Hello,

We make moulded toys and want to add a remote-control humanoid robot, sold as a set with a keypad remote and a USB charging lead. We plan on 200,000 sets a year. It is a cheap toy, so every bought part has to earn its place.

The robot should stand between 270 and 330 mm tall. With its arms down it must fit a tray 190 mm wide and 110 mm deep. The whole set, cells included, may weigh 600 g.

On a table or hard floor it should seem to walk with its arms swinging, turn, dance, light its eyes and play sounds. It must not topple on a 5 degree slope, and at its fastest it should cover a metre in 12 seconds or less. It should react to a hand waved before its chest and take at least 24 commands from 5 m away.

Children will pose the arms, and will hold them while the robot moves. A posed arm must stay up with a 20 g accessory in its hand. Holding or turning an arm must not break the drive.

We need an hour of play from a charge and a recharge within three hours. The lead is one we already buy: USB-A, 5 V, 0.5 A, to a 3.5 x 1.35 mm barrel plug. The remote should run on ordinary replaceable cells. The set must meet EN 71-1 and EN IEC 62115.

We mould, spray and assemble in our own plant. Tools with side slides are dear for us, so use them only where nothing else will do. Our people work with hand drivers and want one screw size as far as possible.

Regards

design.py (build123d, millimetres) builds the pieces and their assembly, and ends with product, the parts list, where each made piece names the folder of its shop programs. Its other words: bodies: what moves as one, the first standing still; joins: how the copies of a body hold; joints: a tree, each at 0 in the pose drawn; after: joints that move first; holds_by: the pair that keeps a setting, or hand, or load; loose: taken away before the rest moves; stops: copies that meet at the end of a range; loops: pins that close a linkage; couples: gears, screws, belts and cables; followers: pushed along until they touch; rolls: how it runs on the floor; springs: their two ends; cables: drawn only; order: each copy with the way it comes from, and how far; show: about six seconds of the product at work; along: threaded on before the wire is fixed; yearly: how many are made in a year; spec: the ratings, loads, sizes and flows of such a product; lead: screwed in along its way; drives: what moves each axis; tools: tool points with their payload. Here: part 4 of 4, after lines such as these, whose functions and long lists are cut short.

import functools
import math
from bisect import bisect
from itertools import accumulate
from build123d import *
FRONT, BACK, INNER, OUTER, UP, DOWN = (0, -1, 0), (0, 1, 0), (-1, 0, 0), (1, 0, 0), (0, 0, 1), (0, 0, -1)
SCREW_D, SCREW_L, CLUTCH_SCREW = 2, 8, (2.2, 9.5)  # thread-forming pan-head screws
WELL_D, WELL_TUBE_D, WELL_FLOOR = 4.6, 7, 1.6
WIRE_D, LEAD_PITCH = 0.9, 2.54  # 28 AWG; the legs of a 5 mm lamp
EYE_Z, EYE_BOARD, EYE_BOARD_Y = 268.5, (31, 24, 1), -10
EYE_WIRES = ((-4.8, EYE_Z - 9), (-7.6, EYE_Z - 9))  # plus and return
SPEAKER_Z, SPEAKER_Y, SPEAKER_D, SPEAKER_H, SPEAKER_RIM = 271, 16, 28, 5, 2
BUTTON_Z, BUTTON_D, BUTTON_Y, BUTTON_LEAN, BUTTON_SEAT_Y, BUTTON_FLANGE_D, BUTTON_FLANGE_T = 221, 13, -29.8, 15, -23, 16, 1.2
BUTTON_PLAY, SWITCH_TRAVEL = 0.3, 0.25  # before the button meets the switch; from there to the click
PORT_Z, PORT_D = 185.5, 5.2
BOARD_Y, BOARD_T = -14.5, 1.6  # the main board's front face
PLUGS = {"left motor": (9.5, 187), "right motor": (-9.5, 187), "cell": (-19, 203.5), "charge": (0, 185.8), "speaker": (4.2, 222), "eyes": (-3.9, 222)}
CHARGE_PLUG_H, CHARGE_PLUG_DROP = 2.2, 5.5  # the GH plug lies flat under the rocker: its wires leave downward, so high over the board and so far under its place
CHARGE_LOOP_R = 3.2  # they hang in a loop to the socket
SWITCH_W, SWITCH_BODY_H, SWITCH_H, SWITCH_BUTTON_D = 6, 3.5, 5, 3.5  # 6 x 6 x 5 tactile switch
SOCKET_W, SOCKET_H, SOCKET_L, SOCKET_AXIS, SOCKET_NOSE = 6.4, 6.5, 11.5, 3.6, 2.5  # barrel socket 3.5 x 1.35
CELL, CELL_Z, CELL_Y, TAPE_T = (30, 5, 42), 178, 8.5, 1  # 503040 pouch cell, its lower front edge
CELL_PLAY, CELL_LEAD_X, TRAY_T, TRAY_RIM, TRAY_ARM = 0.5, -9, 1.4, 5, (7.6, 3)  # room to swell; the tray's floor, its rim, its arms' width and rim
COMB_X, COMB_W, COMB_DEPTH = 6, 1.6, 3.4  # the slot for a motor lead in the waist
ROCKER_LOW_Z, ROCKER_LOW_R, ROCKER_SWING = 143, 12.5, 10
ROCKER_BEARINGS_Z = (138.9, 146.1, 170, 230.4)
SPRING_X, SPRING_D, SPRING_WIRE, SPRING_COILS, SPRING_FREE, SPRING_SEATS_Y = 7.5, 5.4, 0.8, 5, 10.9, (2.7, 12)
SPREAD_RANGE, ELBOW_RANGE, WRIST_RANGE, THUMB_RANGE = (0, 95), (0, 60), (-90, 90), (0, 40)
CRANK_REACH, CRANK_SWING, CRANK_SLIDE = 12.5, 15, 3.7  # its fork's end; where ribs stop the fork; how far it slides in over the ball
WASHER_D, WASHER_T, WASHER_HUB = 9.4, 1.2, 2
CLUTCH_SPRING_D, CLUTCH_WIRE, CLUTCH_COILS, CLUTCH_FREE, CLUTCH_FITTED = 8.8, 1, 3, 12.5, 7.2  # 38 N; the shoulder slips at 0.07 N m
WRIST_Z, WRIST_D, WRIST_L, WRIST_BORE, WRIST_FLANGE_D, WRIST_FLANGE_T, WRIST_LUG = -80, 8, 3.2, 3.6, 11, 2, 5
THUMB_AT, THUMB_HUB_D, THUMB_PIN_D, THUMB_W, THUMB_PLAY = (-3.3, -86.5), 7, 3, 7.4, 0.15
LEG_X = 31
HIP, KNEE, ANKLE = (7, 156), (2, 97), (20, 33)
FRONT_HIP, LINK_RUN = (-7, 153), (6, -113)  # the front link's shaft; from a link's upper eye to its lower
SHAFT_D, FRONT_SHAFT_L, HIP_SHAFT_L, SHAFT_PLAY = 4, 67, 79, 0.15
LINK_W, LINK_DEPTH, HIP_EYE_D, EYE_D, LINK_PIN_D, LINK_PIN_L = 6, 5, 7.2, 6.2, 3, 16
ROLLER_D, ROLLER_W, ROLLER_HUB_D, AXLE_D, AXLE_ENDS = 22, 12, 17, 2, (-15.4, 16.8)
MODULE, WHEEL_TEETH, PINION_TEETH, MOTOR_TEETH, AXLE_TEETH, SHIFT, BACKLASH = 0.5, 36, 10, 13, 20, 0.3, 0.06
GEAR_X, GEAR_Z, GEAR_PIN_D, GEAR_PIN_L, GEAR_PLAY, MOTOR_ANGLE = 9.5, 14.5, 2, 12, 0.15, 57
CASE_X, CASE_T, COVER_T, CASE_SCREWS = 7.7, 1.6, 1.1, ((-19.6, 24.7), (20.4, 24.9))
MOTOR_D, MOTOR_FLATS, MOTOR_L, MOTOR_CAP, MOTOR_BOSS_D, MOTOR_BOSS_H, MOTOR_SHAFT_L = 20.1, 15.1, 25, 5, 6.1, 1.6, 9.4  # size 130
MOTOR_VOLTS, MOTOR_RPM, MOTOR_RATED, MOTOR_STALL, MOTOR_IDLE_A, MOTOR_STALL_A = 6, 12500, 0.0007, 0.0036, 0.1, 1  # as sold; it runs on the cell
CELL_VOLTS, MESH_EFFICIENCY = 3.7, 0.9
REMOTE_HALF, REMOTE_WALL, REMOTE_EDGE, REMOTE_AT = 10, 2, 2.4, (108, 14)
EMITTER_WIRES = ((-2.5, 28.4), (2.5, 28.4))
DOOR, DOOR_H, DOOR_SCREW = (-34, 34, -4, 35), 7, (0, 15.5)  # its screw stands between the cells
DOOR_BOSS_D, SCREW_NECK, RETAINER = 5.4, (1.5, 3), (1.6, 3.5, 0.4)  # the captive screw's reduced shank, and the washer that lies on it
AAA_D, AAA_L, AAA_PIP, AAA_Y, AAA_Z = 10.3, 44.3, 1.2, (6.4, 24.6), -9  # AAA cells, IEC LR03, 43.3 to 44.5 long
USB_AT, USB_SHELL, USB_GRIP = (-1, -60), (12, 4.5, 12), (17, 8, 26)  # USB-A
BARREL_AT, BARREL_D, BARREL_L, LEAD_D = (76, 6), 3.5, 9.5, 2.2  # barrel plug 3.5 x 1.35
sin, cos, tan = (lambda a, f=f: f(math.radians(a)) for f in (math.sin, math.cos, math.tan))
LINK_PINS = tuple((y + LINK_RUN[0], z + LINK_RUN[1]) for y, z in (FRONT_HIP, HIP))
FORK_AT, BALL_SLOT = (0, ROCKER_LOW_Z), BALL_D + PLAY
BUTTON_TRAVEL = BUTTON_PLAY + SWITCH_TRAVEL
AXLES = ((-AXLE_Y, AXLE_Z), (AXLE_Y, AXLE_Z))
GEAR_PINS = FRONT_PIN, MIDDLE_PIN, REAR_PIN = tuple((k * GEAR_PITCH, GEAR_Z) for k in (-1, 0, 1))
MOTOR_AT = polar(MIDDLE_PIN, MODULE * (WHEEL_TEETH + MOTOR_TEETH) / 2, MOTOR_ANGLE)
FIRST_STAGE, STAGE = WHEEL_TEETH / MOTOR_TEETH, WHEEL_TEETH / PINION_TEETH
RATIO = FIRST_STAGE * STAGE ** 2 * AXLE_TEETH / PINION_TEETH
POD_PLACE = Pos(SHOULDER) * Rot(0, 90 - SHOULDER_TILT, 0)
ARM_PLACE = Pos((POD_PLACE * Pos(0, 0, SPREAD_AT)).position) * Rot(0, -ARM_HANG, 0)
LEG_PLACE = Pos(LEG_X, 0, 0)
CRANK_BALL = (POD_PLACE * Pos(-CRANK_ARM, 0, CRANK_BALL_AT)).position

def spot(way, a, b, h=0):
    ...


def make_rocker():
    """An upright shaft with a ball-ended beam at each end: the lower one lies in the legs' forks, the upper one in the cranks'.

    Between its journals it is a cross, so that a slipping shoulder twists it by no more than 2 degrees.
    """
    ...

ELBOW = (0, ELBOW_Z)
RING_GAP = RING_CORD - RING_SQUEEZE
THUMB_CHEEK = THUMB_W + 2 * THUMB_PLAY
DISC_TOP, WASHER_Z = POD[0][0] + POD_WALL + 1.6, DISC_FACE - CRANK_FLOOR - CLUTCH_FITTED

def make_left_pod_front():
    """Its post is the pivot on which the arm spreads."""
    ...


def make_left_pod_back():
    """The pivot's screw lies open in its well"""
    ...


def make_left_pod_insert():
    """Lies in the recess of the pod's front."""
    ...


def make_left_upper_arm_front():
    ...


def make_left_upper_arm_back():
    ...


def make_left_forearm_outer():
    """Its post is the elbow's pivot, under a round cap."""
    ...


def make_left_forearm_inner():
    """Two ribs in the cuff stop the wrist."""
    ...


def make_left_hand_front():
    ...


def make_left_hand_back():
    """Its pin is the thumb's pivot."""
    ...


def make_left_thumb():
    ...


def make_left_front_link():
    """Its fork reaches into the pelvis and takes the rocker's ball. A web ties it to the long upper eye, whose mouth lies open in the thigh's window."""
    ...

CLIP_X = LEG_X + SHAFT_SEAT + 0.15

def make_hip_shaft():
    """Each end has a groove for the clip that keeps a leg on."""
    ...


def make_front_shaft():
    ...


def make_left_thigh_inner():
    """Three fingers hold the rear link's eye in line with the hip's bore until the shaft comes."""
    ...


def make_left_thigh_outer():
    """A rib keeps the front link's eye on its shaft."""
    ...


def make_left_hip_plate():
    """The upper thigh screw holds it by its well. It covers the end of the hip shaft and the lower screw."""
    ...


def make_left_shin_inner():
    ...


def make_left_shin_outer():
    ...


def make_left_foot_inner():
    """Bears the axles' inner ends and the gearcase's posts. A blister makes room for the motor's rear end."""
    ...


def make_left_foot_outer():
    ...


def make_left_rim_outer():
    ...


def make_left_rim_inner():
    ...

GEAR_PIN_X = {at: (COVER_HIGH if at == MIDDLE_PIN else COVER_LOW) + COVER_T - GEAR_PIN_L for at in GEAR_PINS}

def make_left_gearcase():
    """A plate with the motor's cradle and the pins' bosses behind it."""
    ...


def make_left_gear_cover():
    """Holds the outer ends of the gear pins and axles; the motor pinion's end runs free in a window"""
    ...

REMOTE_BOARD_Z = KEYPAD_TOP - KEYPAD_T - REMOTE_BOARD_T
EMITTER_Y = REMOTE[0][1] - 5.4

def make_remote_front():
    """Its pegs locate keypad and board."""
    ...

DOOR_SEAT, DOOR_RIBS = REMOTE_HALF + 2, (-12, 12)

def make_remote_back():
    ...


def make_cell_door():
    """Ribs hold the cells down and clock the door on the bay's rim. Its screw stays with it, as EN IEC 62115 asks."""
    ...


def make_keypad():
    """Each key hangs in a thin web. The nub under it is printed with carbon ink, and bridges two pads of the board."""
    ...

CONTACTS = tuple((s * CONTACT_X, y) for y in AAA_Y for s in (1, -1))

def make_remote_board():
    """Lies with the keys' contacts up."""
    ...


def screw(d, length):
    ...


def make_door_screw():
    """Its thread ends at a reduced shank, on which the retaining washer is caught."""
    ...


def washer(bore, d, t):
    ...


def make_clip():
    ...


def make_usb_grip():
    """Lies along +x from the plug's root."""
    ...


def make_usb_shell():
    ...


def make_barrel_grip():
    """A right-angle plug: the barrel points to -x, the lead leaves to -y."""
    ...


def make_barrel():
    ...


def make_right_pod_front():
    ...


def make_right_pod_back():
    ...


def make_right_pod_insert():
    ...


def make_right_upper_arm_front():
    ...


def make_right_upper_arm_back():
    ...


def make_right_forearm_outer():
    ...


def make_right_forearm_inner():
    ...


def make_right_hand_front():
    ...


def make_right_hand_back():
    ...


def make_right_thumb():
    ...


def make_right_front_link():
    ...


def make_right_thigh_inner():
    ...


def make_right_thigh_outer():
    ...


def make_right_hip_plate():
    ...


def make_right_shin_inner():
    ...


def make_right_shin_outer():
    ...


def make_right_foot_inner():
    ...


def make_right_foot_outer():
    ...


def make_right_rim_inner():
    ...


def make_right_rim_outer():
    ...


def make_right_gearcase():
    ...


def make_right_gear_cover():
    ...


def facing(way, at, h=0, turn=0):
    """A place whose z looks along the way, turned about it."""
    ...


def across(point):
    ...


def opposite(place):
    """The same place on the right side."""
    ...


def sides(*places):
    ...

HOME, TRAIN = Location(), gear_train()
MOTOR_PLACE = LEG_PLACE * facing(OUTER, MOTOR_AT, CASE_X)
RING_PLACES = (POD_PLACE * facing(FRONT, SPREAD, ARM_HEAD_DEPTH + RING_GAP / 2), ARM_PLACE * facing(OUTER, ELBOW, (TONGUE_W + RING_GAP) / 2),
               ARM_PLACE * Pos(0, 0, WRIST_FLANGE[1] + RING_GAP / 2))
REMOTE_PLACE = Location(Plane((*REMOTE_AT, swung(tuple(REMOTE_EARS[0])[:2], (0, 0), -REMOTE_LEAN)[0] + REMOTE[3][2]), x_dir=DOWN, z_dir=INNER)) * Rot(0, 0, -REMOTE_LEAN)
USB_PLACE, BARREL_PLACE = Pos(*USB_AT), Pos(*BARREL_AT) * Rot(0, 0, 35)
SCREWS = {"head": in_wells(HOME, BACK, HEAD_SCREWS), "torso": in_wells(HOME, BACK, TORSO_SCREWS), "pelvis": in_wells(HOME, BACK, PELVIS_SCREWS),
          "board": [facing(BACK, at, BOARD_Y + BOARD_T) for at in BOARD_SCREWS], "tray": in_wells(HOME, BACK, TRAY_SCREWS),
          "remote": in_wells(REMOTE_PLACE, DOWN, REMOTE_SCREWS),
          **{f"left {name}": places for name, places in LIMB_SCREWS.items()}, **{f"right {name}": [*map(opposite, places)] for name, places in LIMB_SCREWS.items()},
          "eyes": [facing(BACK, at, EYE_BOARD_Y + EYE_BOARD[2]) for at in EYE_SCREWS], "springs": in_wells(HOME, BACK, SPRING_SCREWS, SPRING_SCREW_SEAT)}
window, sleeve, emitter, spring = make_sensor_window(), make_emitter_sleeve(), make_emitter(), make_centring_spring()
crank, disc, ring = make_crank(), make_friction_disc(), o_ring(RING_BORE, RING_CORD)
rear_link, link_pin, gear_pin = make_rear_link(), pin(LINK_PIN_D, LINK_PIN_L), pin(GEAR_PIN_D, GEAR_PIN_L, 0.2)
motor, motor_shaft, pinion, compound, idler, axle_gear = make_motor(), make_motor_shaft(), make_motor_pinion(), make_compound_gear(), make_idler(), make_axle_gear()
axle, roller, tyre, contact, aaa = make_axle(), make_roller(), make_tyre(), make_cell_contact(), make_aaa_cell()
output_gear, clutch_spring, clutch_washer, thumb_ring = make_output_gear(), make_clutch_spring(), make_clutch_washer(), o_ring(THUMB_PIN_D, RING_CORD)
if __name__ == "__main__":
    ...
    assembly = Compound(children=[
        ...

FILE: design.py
        HOME * make_rocker(),  # Rocker-1
        *[place * spring for place in sides(facing(BACK, (SPRING_X, ROCKER_LOW_Z), SPRING_SEATS_Y[0]))],  # Centring spring
        facing(OUTER, FRONT_HIP, -FRONT_SHAFT_L / 2) * make_front_shaft(),  # Front shaft-1

        facing(OUTER, HIP, -HIP_SHAFT_L / 2) * make_hip_shaft(),  # Hip shaft-1
        *[facing(way, HIP, CLIP_X, -90 * way[0]) * make_clip() for way in (OUTER, INNER)],  # Hip clip
        *[place * crank for place in (POD_PLACE, opposite(POD_PLACE * Rot(0, 0, 180)))],  # Crank
        *[place * disc for place in sides(POD_PLACE)],  # Friction disc
        *[place * clutch_spring for place in sides(POD_PLACE * Pos(0, 0, WASHER_Z))],  # Clutch spring
        *[place * clutch_washer for place in sides(POD_PLACE * Pos(0, 0, WASHER_Z))],  # Clutch washer
        *[place * screw(*CLUTCH_SCREW) for place in sides(POD_PLACE * facing(DOWN, (0, 0), WASHER_T - WASHER_Z))],  # Clutch screw
        *[place * ring for place in sides(*RING_PLACES)],  # Friction ring
        *[place * thumb_ring for place in sides(ARM_PLACE * facing(FRONT, THUMB_AT, THUMB_CHEEK - RING_GAP / 2))],  # Thumb ring
        POD_PLACE * make_left_pod_insert(),  # Left pod insert-1
        opposite(POD_PLACE) * make_right_pod_insert(),  # Right pod insert-1
        POD_PLACE * make_left_pod_front(),  # Left pod front-1
        opposite(POD_PLACE) * make_right_pod_front(),  # Right pod front-1
        POD_PLACE * make_left_pod_back(),  # Left pod back-1
        opposite(POD_PLACE) * make_right_pod_back(),  # Right pod back-1
        ARM_PLACE * make_left_upper_arm_front(),  # Left upper arm front-1
        opposite(ARM_PLACE) * make_right_upper_arm_front(),  # Right upper arm front-1
        ARM_PLACE * make_left_upper_arm_back(),  # Left upper arm back-1
        opposite(ARM_PLACE) * make_right_upper_arm_back(),  # Right upper arm back-1
        ARM_PLACE * make_left_forearm_outer(),  # Left forearm outer-1
        opposite(ARM_PLACE) * make_right_forearm_outer(),  # Right forearm outer-1
        ARM_PLACE * make_left_forearm_inner(),  # Left forearm inner-1
        opposite(ARM_PLACE) * make_right_forearm_inner(),  # Right forearm inner-1
        ARM_PLACE * make_left_hand_front(),  # Left hand front-1
        opposite(ARM_PLACE) * make_right_hand_front(),  # Right hand front-1
        ARM_PLACE * make_left_hand_back(),  # Left hand back-1
        opposite(ARM_PLACE) * make_right_hand_back(),  # Right hand back-1
        ARM_PLACE * make_left_thumb(),  # Left thumb-1
        opposite(ARM_PLACE) * make_right_thumb(),  # Right thumb-1
        LEG_PLACE * make_left_front_link(),  # Left front link-1
        opposite(LEG_PLACE) * make_right_front_link(),  # Right front link-1
        LEG_PLACE * make_left_thigh_inner(),  # Left thigh inner-1
        opposite(LEG_PLACE) * make_right_thigh_inner(),  # Right thigh inner-1
        LEG_PLACE * make_left_thigh_outer(),  # Left thigh outer-1
        opposite(LEG_PLACE) * make_right_thigh_outer(),  # Right thigh outer-1
        LEG_PLACE * make_left_hip_plate(),  # Left hip plate-1
        opposite(LEG_PLACE) * make_right_hip_plate(),  # Right hip plate-1
        LEG_PLACE * make_left_shin_inner(),  # Left shin inner-1
        opposite(LEG_PLACE) * make_right_shin_inner(),  # Right shin inner-1
        LEG_PLACE * make_left_shin_outer(),  # Left shin outer-1
        opposite(LEG_PLACE) * make_right_shin_outer(),  # Right shin outer-1
        LEG_PLACE * make_left_foot_inner(),  # Left foot inner-1
        opposite(LEG_PLACE) * make_right_foot_inner(),  # Right foot inner-1
        LEG_PLACE * make_left_foot_outer(),  # Left foot outer-1
        opposite(LEG_PLACE) * make_right_foot_outer(),  # Right foot outer-1
        LEG_PLACE * make_left_rim_inner(),  # Left rim inner-1
        opposite(LEG_PLACE) * make_right_rim_inner(),  # Right rim inner-1
        LEG_PLACE * make_left_rim_outer(),  # Left rim outer-1
        opposite(LEG_PLACE) * make_right_rim_outer(),  # Right rim outer-1
        LEG_PLACE * make_left_gearcase(),  # Left gearcase-1
        opposite(LEG_PLACE) * make_right_gearcase(),  # Right gearcase-1
        LEG_PLACE * make_left_gear_cover(),  # Left gear cover-1
        opposite(LEG_PLACE) * make_right_gear_cover(),  # Right gear cover-1
        *[place * rear_link for place in sides(LEG_PLACE)],  # Rear link
        *[place * link_pin for place in sides(*(LEG_PLACE * facing(OUTER, at, -LINK_PIN_L / 2) for at in LINK_PINS))],  # Link pin
        *[place * motor for place in sides(MOTOR_PLACE)],  # Motor
        *[place * motor_shaft for place in sides(MOTOR_PLACE)],  # Motor shaft
        *[place * pinion for place in (TRAIN[0], opposite(TRAIN[0]) * Rot(0, 0, 180))],  # Motor pinion
        *[place * compound for place in sides(*TRAIN[1:3])],  # Compound gear
        *[place * output_gear for place in sides(TRAIN[3])],  # Output gear
        *[place * idler for place in sides(*TRAIN[4:6])],  # Idler
        *[place * axle_gear for place in sides(*TRAIN[6:])],  # Axle gear
        *[place * gear_pin for place in sides(*(LEG_PLACE * facing(OUTER, at, GEAR_PIN_X[at]) for at in GEAR_PINS))],  # Gear pin
        *[place * axle for place in sides(*(LEG_PLACE * facing(OUTER, at, AXLE_ENDS[0]) for at in AXLES))],  # Axle
        *[place * roller for place in sides(*(LEG_PLACE * facing(OUTER, at) for at in AXLES))],  # Roller
        *[place * tyre for place in sides(*(LEG_PLACE * facing(OUTER, at) for at in AXLES))],  # Tyre
        *[place * screw(SCREW_D, SCREW_L) for places in SCREWS.values() for place in places],  # Screw
        REMOTE_PLACE * make_remote_front(),  # Remote front-1
        REMOTE_PLACE * make_remote_back(),  # Remote back-1
        REMOTE_PLACE * make_cell_door(),  # Cell door-1
        REMOTE_PLACE * facing(DOWN, DOOR_SCREW, DOOR_SEAT + WELL_FLOOR) * make_door_screw(),  # Door screw-1
        REMOTE_PLACE * facing(DOWN, DOOR_SCREW, DOOR_SEAT - RETAINER[2] - 0.1) * washer(*RETAINER),  # Retaining washer-1
        REMOTE_PLACE * make_keypad(),  # Keypad-1
        REMOTE_PLACE * Pos(0, 0, REMOTE_BOARD_Z) * make_remote_board(),  # Remote board-1
        REMOTE_PLACE * facing(BACK, (0, 0), EMITTER_Y) * emitter,  # Infrared emitter-3
        *[REMOTE_PLACE * facing(DOWN, at, -REMOTE_BOARD_Z, 180 * (at[0] < 0)) * contact for at in CONTACTS],  # Cell contact
        *[REMOTE_PLACE * facing(way, (y, AAA_Z), -AAA_L / 2) * aaa for way, y in zip((OUTER, INNER), AAA_Y)],  # AAA cell
        USB_PLACE * make_usb_grip(),  # USB grip-1
        USB_PLACE * make_usb_shell(),  # USB shell-1
        BARREL_PLACE * make_barrel_grip(),  # Barrel grip-1
        BARREL_PLACE * make_barrel(),  # Barrel-1
    ])


# ---------------------------------------------------------------- the product
WHITE, BLUE, SILVER, NATURAL, SMOKED = "#f4f4f0 plastic", "#3aa0d8 paint", "#b4b7bc paint", "#ece6d6 plastic", "#141216 plastic"
ABS, ACETAL, GLASS_NYLON = "ABS", "acetal (POM)", "PA6-GF30"
MADE = {(ABS, WHITE): ["Head front", "Head back", "Torso front", "Torso back", "Pelvis front", "Pelvis back", "Cell tray", "Remote front", "Remote back", "Cell door",
                       *(f"{side} {name}" for side in ("Left", "Right") for name in (
                           "pod front", "pod back", "upper arm front", "upper arm back", "forearm outer", "forearm inner", "hand front", "hand back", "thumb",
                           "thigh inner", "thigh outer", "shin inner", "shin outer", "foot inner", "foot outer", "gearcase", "gear cover"))],
        (ABS, BLUE): ["Chest band", "Left pod insert", "Right pod insert", "Left hip plate", "Right hip plate"],
        (ABS, SILVER): ["Left rim inner", "Left rim outer", "Right rim inner", "Right rim outer"],
        (ABS, "#4a4c50 plastic"): ["Button"],
        ("PC", SMOKED): ["Visor", "Sensor window"],
        ("PVC", "black plastic"): ["Emitter sleeve"],
        (GLASS_NYLON, NATURAL): ["Rocker"],
        (ACETAL, NATURAL): ["Crank", "Friction disc", "Clutch washer", "Left front link", "Right front link", "Rear link", "Motor pinion", "Compound gear",
                            "Output gear", "Idler", "Axle gear", "Roller"],
        ("TPE", "black rubber"): ["Tyre"],
        ("silicone", "#e8eaec rubber"): ["Keypad"],
        ("cold-heading steel C10C", "nickel"): ["Axle"],
        ("alloy steel 42CrMo4", "nickel"): ["Front shaft", "Hip shaft"],
        ("spring steel", "spring steel"): ["Centring spring", "Clutch spring"],
        ("phosphor bronze", "nickel"): ["Cell contact"],
        ("FR4", "green"): ["Main board", "Eye board", "Remote board"]}
MOTOR = "small brushed DC motor 130, 6 V, 12500 rpm, for 3 to 6 V, with knurled shaft, suppression capacitor and PTC"
TACT = "tactile switch 6 x 6 x 5, surface mount with two legs (1TS009), 1.6 N, 12 V 50 mA"
USB_PLUG, BARREL_PLUG = "USB-A plug of the charging lead, 5 V 0.5 A", "right-angle barrel plug 3.5 x 1.35 of the charging lead, 5 V 0.5 A"
PIECES = {name: {"folder": name.lower().replace(" ", "_"), "material": material, "finish": finish} for (material, finish), names in MADE.items() for name in names} | {
    "Screw": {"bought": "TAPPING 2x8"}, "Clutch screw": {"bought": "TAPPING 2.2x9.5"},
    "Friction ring": {"bought": "ORING 6x1.5"}, "Thumb ring": {"bought": "ORING 3x1.5"}, "Hip clip": {"bought": "DIN6799 3.2"},
    "Link pin": {"bought": "ISO2338 3x16"}, "Gear pin": {"bought": "ISO2338 2x12"}, "AAA cell": {"bought": "CELL AAA"},
    "Door screw": {"bought": "captive thread-forming pan-head screw 2 x 8 with reduced shank", "material": "cold-heading steel C10C", "finish": "nickel", "grams": 0.25,
                   "threads": [{"male": True, "d": SCREW_D, "pitch": -0.9, "from": [0, 0, -SCREW_NECK[1]], "to": [0, 0, -SCREW_L]}]},
    "Retaining washer": {"bought": "nylon retaining washer for 2 mm screws", "material": "PA6", "finish": "white plastic", "grams": 0.004, "flexible": True},
    "Motor": {"bought": MOTOR, "material": "steel DC01", "finish": "zinc steel", "grams": 16.6},
    "Motor shaft": {"bought": MOTOR, "material": "stainless steel 420", "finish": "steel", "grams": 0.3},
    "Switch": {"bought": TACT, "material": "PA6", "finish": "black plastic", "grams": 0.2},
    "Switch plunger": {"bought": TACT, "material": "PA6", "finish": "black plastic", "grams": 0.03},
    "Infrared emitter": {"bought": "infrared LED 5 mm, 940 nm, 1.3 V 100 mA", "material": "acrylic", "finish": "clear", "grams": 0.3},
    "Infrared receiver": {"bought": "infrared receiver TSOP38238, 38 kHz, 2.5 to 5.5 V", "material": "PC", "finish": "black plastic", "grams": 0.3},
    "Speaker": {"bought": "speaker 28 x 5, 8 ohm 0.5 W", "material": "steel DC01", "finish": "zinc steel", "grams": 5.5},
    "Lithium cell": {"bought": "lithium polymer cell 503040, 3.7 V 600 mAh, with protection board and thermistor", "material": "aluminium 1050-H14",
                     "finish": "#2f62b8 plastic", "grams": 12},
    "Cell tape": {"bought": "double-sided foam tape 1 mm", "material": "foam", "finish": "white plastic", "grams": 0.1},
    "Charging socket": {"bought": "DC barrel socket 3.5 x 1.35, 12 V 1 A", "material": "PA6", "finish": "black plastic", "grams": 0.7},
    "USB grip": {"bought": USB_PLUG, "material": "PVC", "finish": "black plastic", "grams": 4.5},
    "USB shell": {"bought": USB_PLUG, "material": "steel DC01", "finish": "nickel", "grams": 1.6},
    "Barrel grip": {"bought": BARREL_PLUG, "material": "PVC", "finish": "black plastic", "grams": 1.4},
    "Barrel": {"bought": BARREL_PLUG, "material": "brass C260", "finish": "nickel", "grams": 0.6}}
PIECES["Cell contact"]["flexible"] = True

SCREW_NUMBERS = dict(zip(SCREWS, accumulate(map(len, SCREWS.values()))))
SWUNG_BALL = (POD_PLACE.inverse() * Rot(0, 0, ROCKER_SWING) * Pos(CRANK_BALL)).position
BALL_RUN = ((POD_PLACE * Pos(-math.hypot(SWUNG_BALL.X, SWUNG_BALL.Y), 0, SWUNG_BALL.Z)).position - CRANK_BALL).normalized()  # the ball's way in a crank's fork
UNDERRUN = (CELL_VOLTS / MOTOR_VOLTS * MOTOR_STALL_A - MOTOR_IDLE_A) / (MOTOR_STALL_A - MOTOR_IDLE_A)  # the share of its speed and torque that the cell gives it
ROLLER_RPM = MOTOR_RPM * UNDERRUN / RATIO  # 100 rpm, or 0.115 m/s
ROLLER_GAIN = RATIO * MESH_EFFICIENCY ** 5  # torque at a roller for the motor's torque


def copies(name, *numbers):
    return [f"{name}-{n}" for n in numbers or (1,)]


def one(*names):
    return [f"{name}-1" for name in names]


def screws(group):
    return copies("Screw", *range(SCREW_NUMBERS[group] - len(SCREWS[group]) + 1, SCREW_NUMBERS[group] + 1))


def xyz(point):
    return [round(v, 4) for v in Vector(point)]


def put(what, way=None, travel=30):
    return {"put": [what] if isinstance(what, str) else what} | ({"from": xyz(way), "travel": travel} if way else {})


def group(name, *steps):
    return {"group": name, "steps": list(steps)}


def lead(colour, *stations, d=WIRE_D):
    """A wire through stations (body, point)."""
    points = [Vector(p) for _, p in stations]
    ways = [((p - a).normalized() if p != a else Vector()) + ((b - p).normalized() if p != b else Vector())
            for a, p, b in zip(points[:1] + points, points, points[1:] + points[-1:])]
    return {"d": d, "finish": f"{colour} plastic", "through": [[body, xyz(p), xyz(way.normalized())] for (body, _), p, way in zip(stations, points, ways)]}


def plug_pin(name, k, pitch, height):
    """Where a wire leaves its plug on the main board."""
    (x, z), upright = PLUGS[name], name == "cell"
    return x + k * pitch * (not upright), BOARD_Y + BOARD_T + height, z + k * pitch * upright


def limbs(side):
    """Bodies, joints, joins, leads and order of the arm and the leg of one side."""
    k, s, Side = side == "right", -1 if side == "right" else 1, side.title()
    own = lambda name: f"{Side} {name}-1"
    nth = lambda name, i=1, each=1: f"{name}-{k * each + i}"
    at = lambda p: xyz((s * Vector(p).X, Vector(p).Y, Vector(p).Z))
    about = lambda v: xyz((Vector(v).X, s * Vector(v).Y, s * Vector(v).Z))
    pod, arm, leg = Plane(POD_PLACE), Plane(ARM_PLACE), lambda p: (LEG_X, *p)
    b = lambda name: f"{side} {name}"
    ends = ("front", "rear")

    bodies = {"crank": [nth("Crank")],
              "pod": [*map(own, ("pod front", "pod back", "pod insert")), *map(nth, ("Friction disc", "Clutch spring", "Clutch washer", "Clutch screw")),
                      nth("Friction ring", 1, 3), *screws(b("pod"))],
              "upper arm": [own("upper arm front"), own("upper arm back"), *screws(b("upper arm"))],
              "forearm": [own("forearm outer"), own("forearm inner"), nth("Friction ring", 2, 3), *screws(b("forearm"))],
              "hand": [own("hand front"), own("hand back"), nth("Friction ring", 3, 3), *screws(b("hand"))], "thumb": [own("thumb"), nth("Thumb ring")],
              "front link": [own("front link")], "rear link": [nth("Rear link")],
              "thigh": [own("thigh inner"), own("thigh outer"), own("hip plate"), *screws(b("thigh")), *screws(b("plate"))],
              "shin": [own("shin inner"), own("shin outer"), *screws(b("shin"))],
              "foot": [*map(own, ("foot inner", "foot outer", "rim inner", "rim outer", "gearcase", "gear cover")), nth("Motor"),
                       *(nth("Link pin", i, 2) for i in (1, 2)),
                       *(nth("Gear pin", i, 3) for i in (1, 2, 3)), *screws(b("foot")), *screws(b("gearcase"))],
              "rotor": [nth("Motor shaft"), nth("Motor pinion")], **{f"gear {i}": [nth("Compound gear", i, 2)] for i in (1, 2)}, "gear 3": [nth("Output gear")],
              **{f"{end} idler": [nth("Idler", i, 2)] for i, end in enumerate(ends, 1)},
              **{f"{end} roller": [nth(name, i, 2) for name in ("Axle", "Axle gear", "Roller", "Tyre")] for i, end in enumerate(ends, 1)}}

    def hinge(name, on, moves, point, axis=OUTER, span=None, holds=None):
        return ({"name": b(name), "type": "hinge", "on": on if on == "torso" else b(on), "moves": b(moves), "at": at(point), "axis": about(axis)}
                | ({"range": list(span)} if span else {}) | ({"holds_by": holds} if holds else {}))

    wheels = {"rotor": MOTOR_AT, "gear 1": MIDDLE_PIN, "gear 2": FRONT_PIN, "gear 3": MIDDLE_PIN, "front idler": FRONT_PIN, "rear idler": REAR_PIN,
              "front roller": AXLES[0], "rear roller": AXLES[1]}
    joints = [hinge("arm swing", "torso", "crank", pod.origin, -pod.z_dir),
              # The clutch slips all the way round; to pass the head, the arm is spread first.
              hinge("shoulder", "crank", "pod", pod.origin, -pod.z_dir, None, [nth("Friction disc"), nth("Crank")]) | {"after": {b("spread"): 35}},
              hinge("spread", "pod", "upper arm", arm.origin, FRONT, SPREAD_RANGE, [nth("Friction ring", 1, 3), own("upper arm front")]),
              hinge("elbow", "upper arm", "forearm", arm.from_local_coords((0, *ELBOW)), -arm.x_dir, ELBOW_RANGE, [nth("Friction ring", 2, 3), own("upper arm front")]),
              hinge("wrist", "forearm", "hand", arm.from_local_coords((0, 0, WRIST_Z)), arm.z_dir, WRIST_RANGE, [nth("Friction ring", 3, 3), own("forearm outer")]),
              hinge("thumb", "hand", "thumb", arm.from_local_coords(spot(BACK, *THUMB_AT, -THUMB_W / 2)), BACK, THUMB_RANGE, [nth("Thumb ring"), own("hand front")]),
              hinge("front link", "torso", "front link", leg(FRONT_HIP)) | {"type": "turn-slide"},  # a hinge with 0.3 of end play
              hinge("rear link", "torso", "rear link", leg(HIP)),
              hinge("hip", "torso", "thigh", leg(HIP)), hinge("knee", "thigh", "shin", leg(KNEE)), hinge("ankle", "shin", "foot", leg(ANKLE)),
              *(hinge(name, "foot", name, (LEG_X + GEAR_X * ("roller" not in name), *p)) for name, p in wheels.items())]
    stops = [{"joint": b(name), "at": angle, "between": pair} for name, span, pairs in (
        ("spread", SPREAD_RANGE, [[own("upper arm back"), own("pod back")]] * 2),
        ("elbow", ELBOW_RANGE, [[own("forearm outer"), own("upper arm back")], [own("forearm outer"), own("upper arm front")]]),
        ("wrist", WRIST_RANGE, [[own("hand front"), own("forearm inner")], [own("hand back"), own("forearm inner")]]),
        ("thumb", THUMB_RANGE, [[own("thumb"), own("hand front")]] * 2)) for angle, pair in zip(span, pairs)]
    loops = [{"between": [b("front link"), b("foot")], "type": "slot", "at": at(leg(LINK_PINS[0])), "axis": list(UP), "along": list(OUTER)},
             {"between": [b("rear link"), b("foot")], "at": at(leg(LINK_PINS[1])), "axis": list(OUTER)},
             {"between": [b("front link"), "rocker"], "type": "slot", "at": at((ROCKER_LOW_R, *FORK_AT)), "axis": list(OUTER), "along": list(UP)},
             {"between": [b("crank"), "rocker"], "type": "slot", "at": at(CRANK_BALL), "axis": at(pod.z_dir), "along": at(BALL_RUN)}]
    meshes = (("front idler", "front roller", AXLE_TEETH / WHEEL_TEETH), ("gear 3", "front idler", STAGE), ("gear 2", "gear 3", STAGE), ("gear 1", "gear 2", STAGE),
              ("rotor", "gear 1", FIRST_STAGE), ("rear idler", "gear 3", 1 / STAGE), ("rear roller", "rear idler", WHEEL_TEETH / AXLE_TEETH))
    toothed = lambda name: next(copy for copy in bodies[name] if copy.startswith(("Motor pinion", "Compound gear", "Output gear", "Idler", "Axle gear")))
    couples = [{"follows": b(driven), "drive": b(driver), "ratio": -ratio, "between": [toothed(driven), toothed(driver)]} for driven, driver, ratio in meshes]
    joins = [[own("pod insert"), own("pod front"), "glue"], [own("rim inner"), own("foot inner"), "glue"], [own("rim outer"), own("foot outer"), "glue"],
             [nth("Motor pinion"), nth("Motor shaft"), "press"],
             *([nth(a, i, 2), nth(c, i, 2), how] for i in (1, 2)
               for a, c, how in (("Axle gear", "Axle", "press"), ("Roller", "Axle", "press"), ("Tyre", "Roller", "snap")))]

    def motor_lead(colour, n):
        y, z, end = MOTOR_AT[0], MOTOR_AT[1], LEG_X + CASE_X - MOTOR_L - 0.9
        x0, y0, z0 = plug_pin("left motor", n, 1, 7.5)
        near = [(end + 0.6, y + 8.8, z + 5), (end, y + 6.8, z + 2), (end, y + 6.5, z)]  # to the motor's two terminals
        far = [(end + 1, y + 10.4, z + 4), (end, y + 9, z - 1.5), (end, y + 4.6, z - 5), (end, y - 1, z - 6.2), (end, y - 5.6, z - 3.4), (end, y - 6.5, z)]
        route = {"torso": [(x0, y0, z0), (x0 - 0.2, y0 + 2.2, z0 - 1.6), (7.6, -2 + 0.6 * n, 178), (COMB_X, -1.9 + 0.6 * n, ROCKER_BEARINGS_Z[2]),
                           (5.4, 4.6 + 0.6 * n, 164), (5.4 + 0.6 * n, 10, 158), (9 + 0.6 * n, 10.2, 151.6), (13.4, 8.6 + 0.6 * n, 149.2), (17.6, 8.2 + 0.6 * n, 148.8)],
                 b("thigh"): [(22.6, 8.2 + 0.6 * n, 147.8), (25.4, 8.8 + 0.6 * n, 143), (25.4, 9 + 0.6 * n, 132), (25.4, 8.6 + 0.6 * n, 102)],
                 b("shin"): [(25.4, 10.6 + 0.6 * n, 84), (25.2, 17.4 + 0.6 * n, 62), (28.4, 20.4 + 0.6 * n, 47)],
                 b("foot"): [(29.6, 20.4 + 0.6 * n, 39), (27, 20 + 0.6 * n, 34.4), (20, 18.8 + 0.6 * n, 33), *(near if n > 0 else far)]}
        return lead(colour, *((body, at(p)) for body, points in route.items() for p in points))

    inward, outward, along, across_arm = at(INNER), at(OUTER), at(-pod.z_dir), at(-arm.x_dir)
    built = lambda name: f"@{side} {name}"
    order = [*(step for i, end in enumerate(ends, 1) for step in (group(b(f"{end} wheel"), put(nth("Roller", i, 2)), put(nth("Tyre", i, 2), inward, 14)),
                                                                   group(b(f"{end} axle"), put(nth("Axle", i, 2)), put(nth("Axle gear", i, 2), outward, 10)))),
             group(b("drive"), put(own("gearcase")), put([nth("Gear pin", i, 3) for i in (1, 2, 3)], outward, 14), put([nth("Motor"), nth("Motor shaft")], inward),
                   *(step for end in ends for step in (put(built(f"{end} axle"), outward, 35), put(built(f"{end} wheel"), inward))),
                   put([nth("Idler", i, 2) for i in (1, 2)], outward, 12), put(nth("Output gear"), outward, 12),
                   *(put(nth("Compound gear", i, 2), outward, 12) for i in (2, 1)), put(nth("Motor pinion"), outward, 8),
                   put(own("gear cover"), outward, 12), put(screws(b("gearcase")), outward, 10)),
             group(b("leg"), put(own("foot inner")), put(built("drive"), outward, 40), put([nth("Link pin", i, 2) for i in (1, 2)], outward, 20),
                   put([own("front link"), nth("Rear link")], outward, 35),
                   put(own("foot outer"), outward), put(own("rim inner"), inward), put(own("rim outer"), outward), put(screws(b("foot")), inward, 20),
                   put(own("thigh inner"), inward), put(own("thigh outer"), outward), put(screws(b("thigh")), outward, 20),
                   put(own("shin outer"), outward), put(own("shin inner"), inward), put(screws(b("shin")), inward, 20)),
             group(b("palm"), put(own("hand back")), put(own("thumb"), FRONT, 12), put(nth("Thumb ring"), FRONT, 6), put(own("hand front"), FRONT, 14),
                   put(screws(b("hand")), BACK, 20),
                   put(nth("Friction ring", 3, 3), at(arm.z_dir), 5)),
             group(b("biceps"), put(own("upper arm front")), put(own("upper arm back"), BACK, 14), put(screws(b("upper arm")), BACK, 20)),
             group(b("limb"), put(own("forearm outer")), put(nth("Friction ring", 2, 3), across_arm, 14), put(built("biceps"), across_arm, 25),
                   put(built("palm"), across_arm),
                   put(own("forearm inner"), across_arm, 20), put(screws(b("forearm")), across_arm, 20)),
             group(b("arm"), put(own("pod front")), put(own("pod insert"), FRONT, 20), put([nth("Friction ring", 1, 3), nth("Friction disc")], BACK, 20),
                   put(built("limb"), BACK), put(own("pod back"), BACK, 20), put(screws(b("pod")), BACK, 20),
                   *(put(nth(name), along, 20) for name in ("Crank", "Clutch spring", "Clutch washer", "Clutch screw")))]
    drive = {"joint": b("front roller"), "by": [nth("Motor"), nth("Motor shaft")], "rated": round(MOTOR_RATED * UNDERRUN * ROLLER_GAIN, 3),
             "peak": round(MOTOR_STALL * UNDERRUN * ROLLER_GAIN, 2), "speed": round(6 * ROLLER_RPM), "brake": False}
    return {"bodies": {b(name): held for name, held in bodies.items()}, "joints": joints, "stops": stops, "loops": loops, "couples": couples, "joins": joins,
            "order": order,
            "cables": [motor_lead("red", s), motor_lead("black", -s)], "drives": [drive],
            "wheels": [[b(f"{end} roller"), nth("Tyre", i, 2)] for i, end in enumerate(ends, 1)],
            "springs": [{"copy": nth("Centring spring"), "from": ["rocker", at((SPRING_X, SPRING_SEATS_Y[0], ROCKER_LOW_Z))],
                         "to": ["torso", at((SPRING_X, SPRING_SEATS_Y[1], ROCKER_LOW_Z))]},
                        {"copy": nth("Clutch spring"), "from": [b("pod"), at(pod.from_local_coords((0, 0, WASHER_Z)))],
                         "to": [b("crank"), at(pod.from_local_coords((0, 0, WASHER_Z + CLUTCH_FITTED)))]}],
            "tools": [{"on": own("hand front"), "at": at(arm.from_local_coords((-3, 0, -108))), "payload_kg": 0.02}]}


def torso_leads():
    """Cell, charging socket, speaker, eyes, and the remote's emitter."""
    fixed = lambda colour, *points: lead(colour, *(("torso", p) for p in points))
    top, leads = CELL_Z + CELL[2], []
    for n, colour in ((1, "red"), (0, "black"), (-1, "white")):
        x, y, z = plug_pin("cell", n, 2, 7.5)
        end = CELL_LEAD_X + 2.5 * n  # the lead is 50 long, so that it is plugged in with the tray held 25 off its seat
        leads.append(fixed(colour, (x, y, z), (x + 1, y + 4.4, z + 0.2), (-12.5, 2.4, z - 1.5), (-9 - 1.2 * n, 1.5, z + 4), (-10 + 1.2 * n, -2, top - 2),
                           (end - 0.5, 2, top + 5), (end, CELL_Y + 1, top + 4.6), (end, CELL_Y + 2.5, top + 1.6), (end, CELL_Y + 2.5, top)))
    for n, colour, pin in ((1, "red", 10.75), (-1, "black", 5.75)):
        x, y, z = plug_pin("charge", n, 1.25 / 2, CHARGE_PLUG_H)
        low, end = PORT_Z - SOCKET_AXIS - 3, BOARD_Y - SOCKET_L + pin
        loop = [(x, (y + end) / 2 + max(CHARGE_LOOP_R, (y - end) / 2) * cos(a), low - 3 - CHARGE_LOOP_R * sin(a)) for a in range(0, 181, 45)]
        leads.append(fixed(colour, (x, y, z - CHARGE_PLUG_DROP), *loop, (0, end, low)))
    for n, colour in ((1, "red"), (-1, "black")):
        for name, s, pitch, ends in (("speaker", 1, 0.5, [(2.4 + 0.6 * n, 0, 249), (1.6 * n, 7, 259), (1.6 * n, SPEAKER_Y - 3.7, SPEAKER_Z - 9)]),
                                     ("eyes", -1, 1, [(-3.4 + 0.6 * n, -1.5, 249), (-6 + 1.4 * n, -3.6, 257.6), spot(BACK, *EYE_WIRES[n < 0], EYE_BOARD_Y + EYE_BOARD[2])])):
            x, y, z = plug_pin(name, n, pitch, 5)
            leads.append(fixed(colour, (x, y, z), (x + 0.4 * s, y + 2.4, z + 1.2), (5.9 * s + 0.5 * n, -4.6, 230.4), (4.2 * s + 0.5 * n, -4, 237.4),
                               (3.6 * s + 0.5 * n, -3, 243), *ends))
        points = ((n * LEAD_PITCH / 2, EMITTER_Y - 4, 0), (n * 1.8, EMITTER_Y - 6.4, 0.6), (n * 2.5, EMITTER_Y - 8, 3), (*EMITTER_WIRES[n > 0], REMOTE_BOARD_Z))
        leads.append(lead(colour, *(("remote", (REMOTE_PLACE * Pos(p)).position) for p in points)))
    hank = [(x + grow * dx, y + grow * dy, LEAD_D / 2 + 2.3 * turn) for turn, grow in enumerate((1, 0.3, -0.6))
            for x, y, dx, dy in ((58, -52, 0, 1), (74, -37, -1, 1), (88, -31, 1, 1), (92, -42, 1, 0), (76, -54, 1, -1), (63, -70, 1, -1), (50, -68, -1, -1))]
    usb, barrel = (lambda x: (USB_PLACE * Pos(x, 0, USB_GRIP[1] / 2)).position), (lambda y: (BARREL_PLACE * Pos(7.5, y, 3.5)).position)
    cord = [usb(USB_GRIP[2] + 8), usb(USB_GRIP[2] + 13), *hank, (60, -49, 8), (80, -34, 8), (92, -17, 4.5), barrel(-22), barrel(-17)]
    return leads + [lead("black", *(("lead", p) for p in cord), d=LEAD_D)]


LEFT, RIGHT = limbs("left"), limbs("right")
paired = lambda key: LEFT[key] + RIGHT[key]
REMOTE_COPIES = [*one("Remote front", "Remote back", "Cell door", "Door screw", "Retaining washer", "Keypad", "Remote board"), "Infrared emitter-3",
                 *copies("Cell contact", 1, 2, 3, 4), *copies("AAA cell", 1, 2), *screws("remote")]
LEAD_COPIES = one("USB grip", "USB shell", "Barrel grip", "Barrel")

product = {
    "name": "Remote-controlled humanoid toy robot",
    "yearly": 200000,
    "pieces": PIECES,
    "bodies": {"torso": one("Torso front"), "rocker": one("Rocker"), "button": one("Button"), "plunger": one("Switch plunger"), **LEFT["bodies"], **RIGHT["bodies"],
               "remote": REMOTE_COPIES, "lead": LEAD_COPIES},
    "joins": [*([copy, "Torso front-1", "glue"] for copy in (*one("Chest band"), *copies("Sensor window", 1, 2, 3))),
              *([copy, "Main board-1", "solder"] for copy in (*one("Switch", "Infrared receiver"), *copies("Infrared emitter", 1, 2))),
              *([copy, "Remote board-1", "solder"] for copy in copies("Cell contact", 1, 2, 3, 4)),
              ["Visor-1", "Head front-1", "glue"], ["Speaker-1", "Head back-1", "glue"], ["Cell tape-1", "Cell tray-1", "glue"],
              ["Lithium cell-1", "Cell tape-1", "glue"],
              *([shaft, "Pelvis front-1", "press"] for shaft in one("Front shaft", "Hip shaft")),
              *([clip, "Hip shaft-1", "snap"] for clip in copies("Hip clip", 1, 2)), *paired("joins")],
    "joints": [{"name": "stride", "type": "hinge", "on": "torso", "moves": "rocker", "at": [0, 0, ROCKER_BEARINGS_Z[2]], "axis": list(UP),
                "range": [-ROCKER_SWING, ROCKER_SWING], "after": {"lead": 40}},
               {"name": "button", "type": "slide", "on": "torso", "moves": "button", "at": [0, BUTTON_SEAT_Y, BUTTON_Z], "axis": list(BACK), "range": [0, BUTTON_TRAVEL],
                "holds_by": "hand"},
               {"name": "switch", "type": "slide", "on": "torso", "moves": "plunger", "at": [0, BOARD_Y - SWITCH_H, BUTTON_Z], "axis": list(BACK),
                "range": [0, SWITCH_TRAVEL]},
               *paired("joints"),
               {"name": "remote", "type": "slide", "on": "torso", "moves": "remote", "at": [*REMOTE_AT, 0], "axis": list(OUTER), "range": [0, 60], "loose": True},
               {"name": "lead", "type": "slide", "on": "torso", "moves": "lead", "at": [*USB_AT, 0], "axis": list(FRONT), "range": [0, 40], "loose": True}],
    "stops": [{"joint": "stride", "at": ROCKER_SWING, "between": ["Left thigh inner-1", "Left front link-1"]},
              {"joint": "stride", "at": -ROCKER_SWING, "between": ["Right thigh inner-1", "Right front link-1"]},
              {"joint": "button", "at": 0, "between": ["Button-1", "Torso front-1"]},
              {"joint": "button", "at": BUTTON_TRAVEL, "between": ["Button-1", "Switch plunger-1"]},
              {"joint": "switch", "at": SWITCH_TRAVEL, "between": ["Switch plunger-1", "Switch-1"]}, *paired("stops")],
    "followers": [{"joint": "switch", "between": ["Switch plunger-1", "Button-1"], "toward": -1}],
    "loops": paired("loops"),
    "couples": paired("couples"),
    "springs": paired("springs"),
    "drives": paired("drives"),
    "tools": paired("tools"),
    # Both feet drive, each by its own motor, and the robot steers by their difference
    "rolls": {"along": list(FRONT), "wheels": paired("wheels"), "driven_by": "left front roller"},
    # Supply rails
    #   5 V 0.3 A: USB plug, barrel socket, charge lead, diode, charger on the main board (TP4056, 4.2 V), which the cell's thermistor stops outside 0 to 45 C.
    #   3.7 V, 0.5 A running and 1.8 A at most, with both motors stalled: protected lithium cell, three-core cell lead (with its thermistor), fuse on the main board.
    #   3.0 V 60 mA: regulator on the main board, for the controller and the sound memory. Receiver and stride sensor are fed only while it is awake.
    #   3 V down to 1.8 V, 0.1 A in pulses: two AAA cells, contacts, remote board.
    # Loads and inputs
    #   Left and right motor, 0.62 A stalled: a bridge each of the HR8833 (1.5 A, interlocked, with brake), by the motor leads through pelvis, thigh and shin.
    #   Speaker, 0.4 W: bridge amplifier PAM8301, by the speaker lead through the neck. Eye lamps: transistor, by the eye lead through the neck.
    #   Chest emitters: a transistor each. Receiver, charger's input and stride sensor: controller inputs. All are on the main board.
    #   The stride sensor reads the rocker's vane, so that the controller trims the motors and ends each move with the feet side by side.
    #   The chest button resets the controller, which puts driver and amplifier to sleep whatever its program does. There are no fans.
    "cables": [*paired("cables"), *torso_leads()],

    "order": [*paired("order"),
              # The motor leads are laid under the cheeks and into the comb while the pelvis is still open.
              group("hips", put("Pelvis front-1"), put("Front shaft-1", OUTER, 60), put("Rocker-1", BACK), put("Hip shaft-1", OUTER, 70),
                    put("@left leg", OUTER, 35), put("@right leg", INNER, 35), put(copies("Hip clip", 1, 2), UP, 14),
                    put("Left hip plate-1", OUTER, 12), put(screws("left plate"), OUTER, 15), put("Right hip plate-1", INNER, 12), put(screws("right plate"), INNER, 15),
                    put(copies("Centring spring", 1, 2), BACK, 12), put("Pelvis back-1", BACK, 25), put(screws("pelvis") + screws("springs"), BACK, 25)),
              group("skull", put("Head back-1"), put("Speaker-1", FRONT, 25)),
              group("head", put("Head front-1"), put("Visor-1", FRONT, 20), put("Eye board-1", BACK, 20), put(screws("eyes"), BACK, 20),
                    put("@skull", BACK, 20), put(screws("head"), BACK, 30)),
              group("electronics", put("Main board-1"), put(one("Switch", "Switch plunger"), FRONT, 8), put(copies("Infrared emitter", 1, 2), FRONT, 8),
                    put("Infrared receiver-1", FRONT, 8), put(copies("Emitter sleeve", 1, 2), FRONT, 12)),
              group("battery", put("Cell tray-1"), put("Cell tape-1", BACK, 12), put("Lithium cell-1", BACK, 12)),
              put("Torso front-1"), put("Chest band-1", FRONT, 20), put([*one("Button", "Charging socket"), *copies("Sensor window", 1, 2, 3)], BACK, 40),
              put("@electronics", BACK, 40), put(screws("board"), BACK, 25),
              # The chest lies face down. Each unit is laid in its seat and its lead plugged in before the next comes; an arm then slides inward over its ball.
              put("@head", BACK, 40), put("@hips", BACK, 50),
              *({"put": [f"@{side} arm"], "path": [xyz(axis * CRANK_SLIDE), xyz(Vector(BACK) * 40)]}
                for side, axis in (("left", Plane(POD_PLACE).z_dir), ("right", across(Plane(POD_PLACE).z_dir)))),
              put("@battery", BACK), put(screws("tray"), BACK, 20), put("Torso back-1", BACK), put(screws("torso"), BACK),
              group("door", put("Cell door-1"), put("Door screw-1", OUTER, 12), put("Retaining washer-1", INNER, 8)),
              group("keyboard", put("Remote board-1"), put(copies("Cell contact", 1, 2, 3, 4), OUTER, 5)),
              group("remote", put("Remote front-1"), put("Keypad-1", OUTER, 15), put("@keyboard", OUTER, 15), put("Infrared emitter-3", OUTER, 15),
                    put("Remote back-1", OUTER), put(screws("remote"), OUTER, 15),
                    put(copies("AAA cell", 1, 2), OUTER, 15), put("@door", OUTER, 15)),
              put("@remote", OUTER), put(LEAD_COPIES[:2], UP), put(LEAD_COPIES[2:], UP)],
    "show": [{"move": {"remote": 60, "lead": 40}, "seconds": 0.4}, {"move": {"button": BUTTON_TRAVEL}, "seconds": 0.2},
             {"move": {"button": 0}, "light": True, "seconds": 0.2},
             {"move": {"stride": 9, "left front roller": 140}, "seconds": 0.6}, {"move": {"stride": -9, "left front roller": 420}, "seconds": 0.9},
             {"move": {"stride": 0, "left front roller": 560}, "seconds": 0.6},
             {"move": {"left shoulder": 110, "left elbow": 50, "left wrist": 70, "left thumb": 35, "right spread": 50, "right elbow": 45}, "seconds": 1.1},
             {"move": {"left shoulder": 0, "left spread": 50, "left wrist": 0, "right shoulder": 110, "right spread": 0, "right wrist": 70, "right thumb": 35,
                       "left front roller": 280}, "seconds": 1.3},
             {"move": {**{f"{side} {name}": 0 for side in ("left", "right") for name in ("shoulder", "spread", "elbow", "wrist", "thumb")}, "left front roller": 0},
              "seconds": 1.1}],
    "spec": {"grams": 500, "size": [None, None, 300], "volts": 3.7, "run_hours": 1},
}
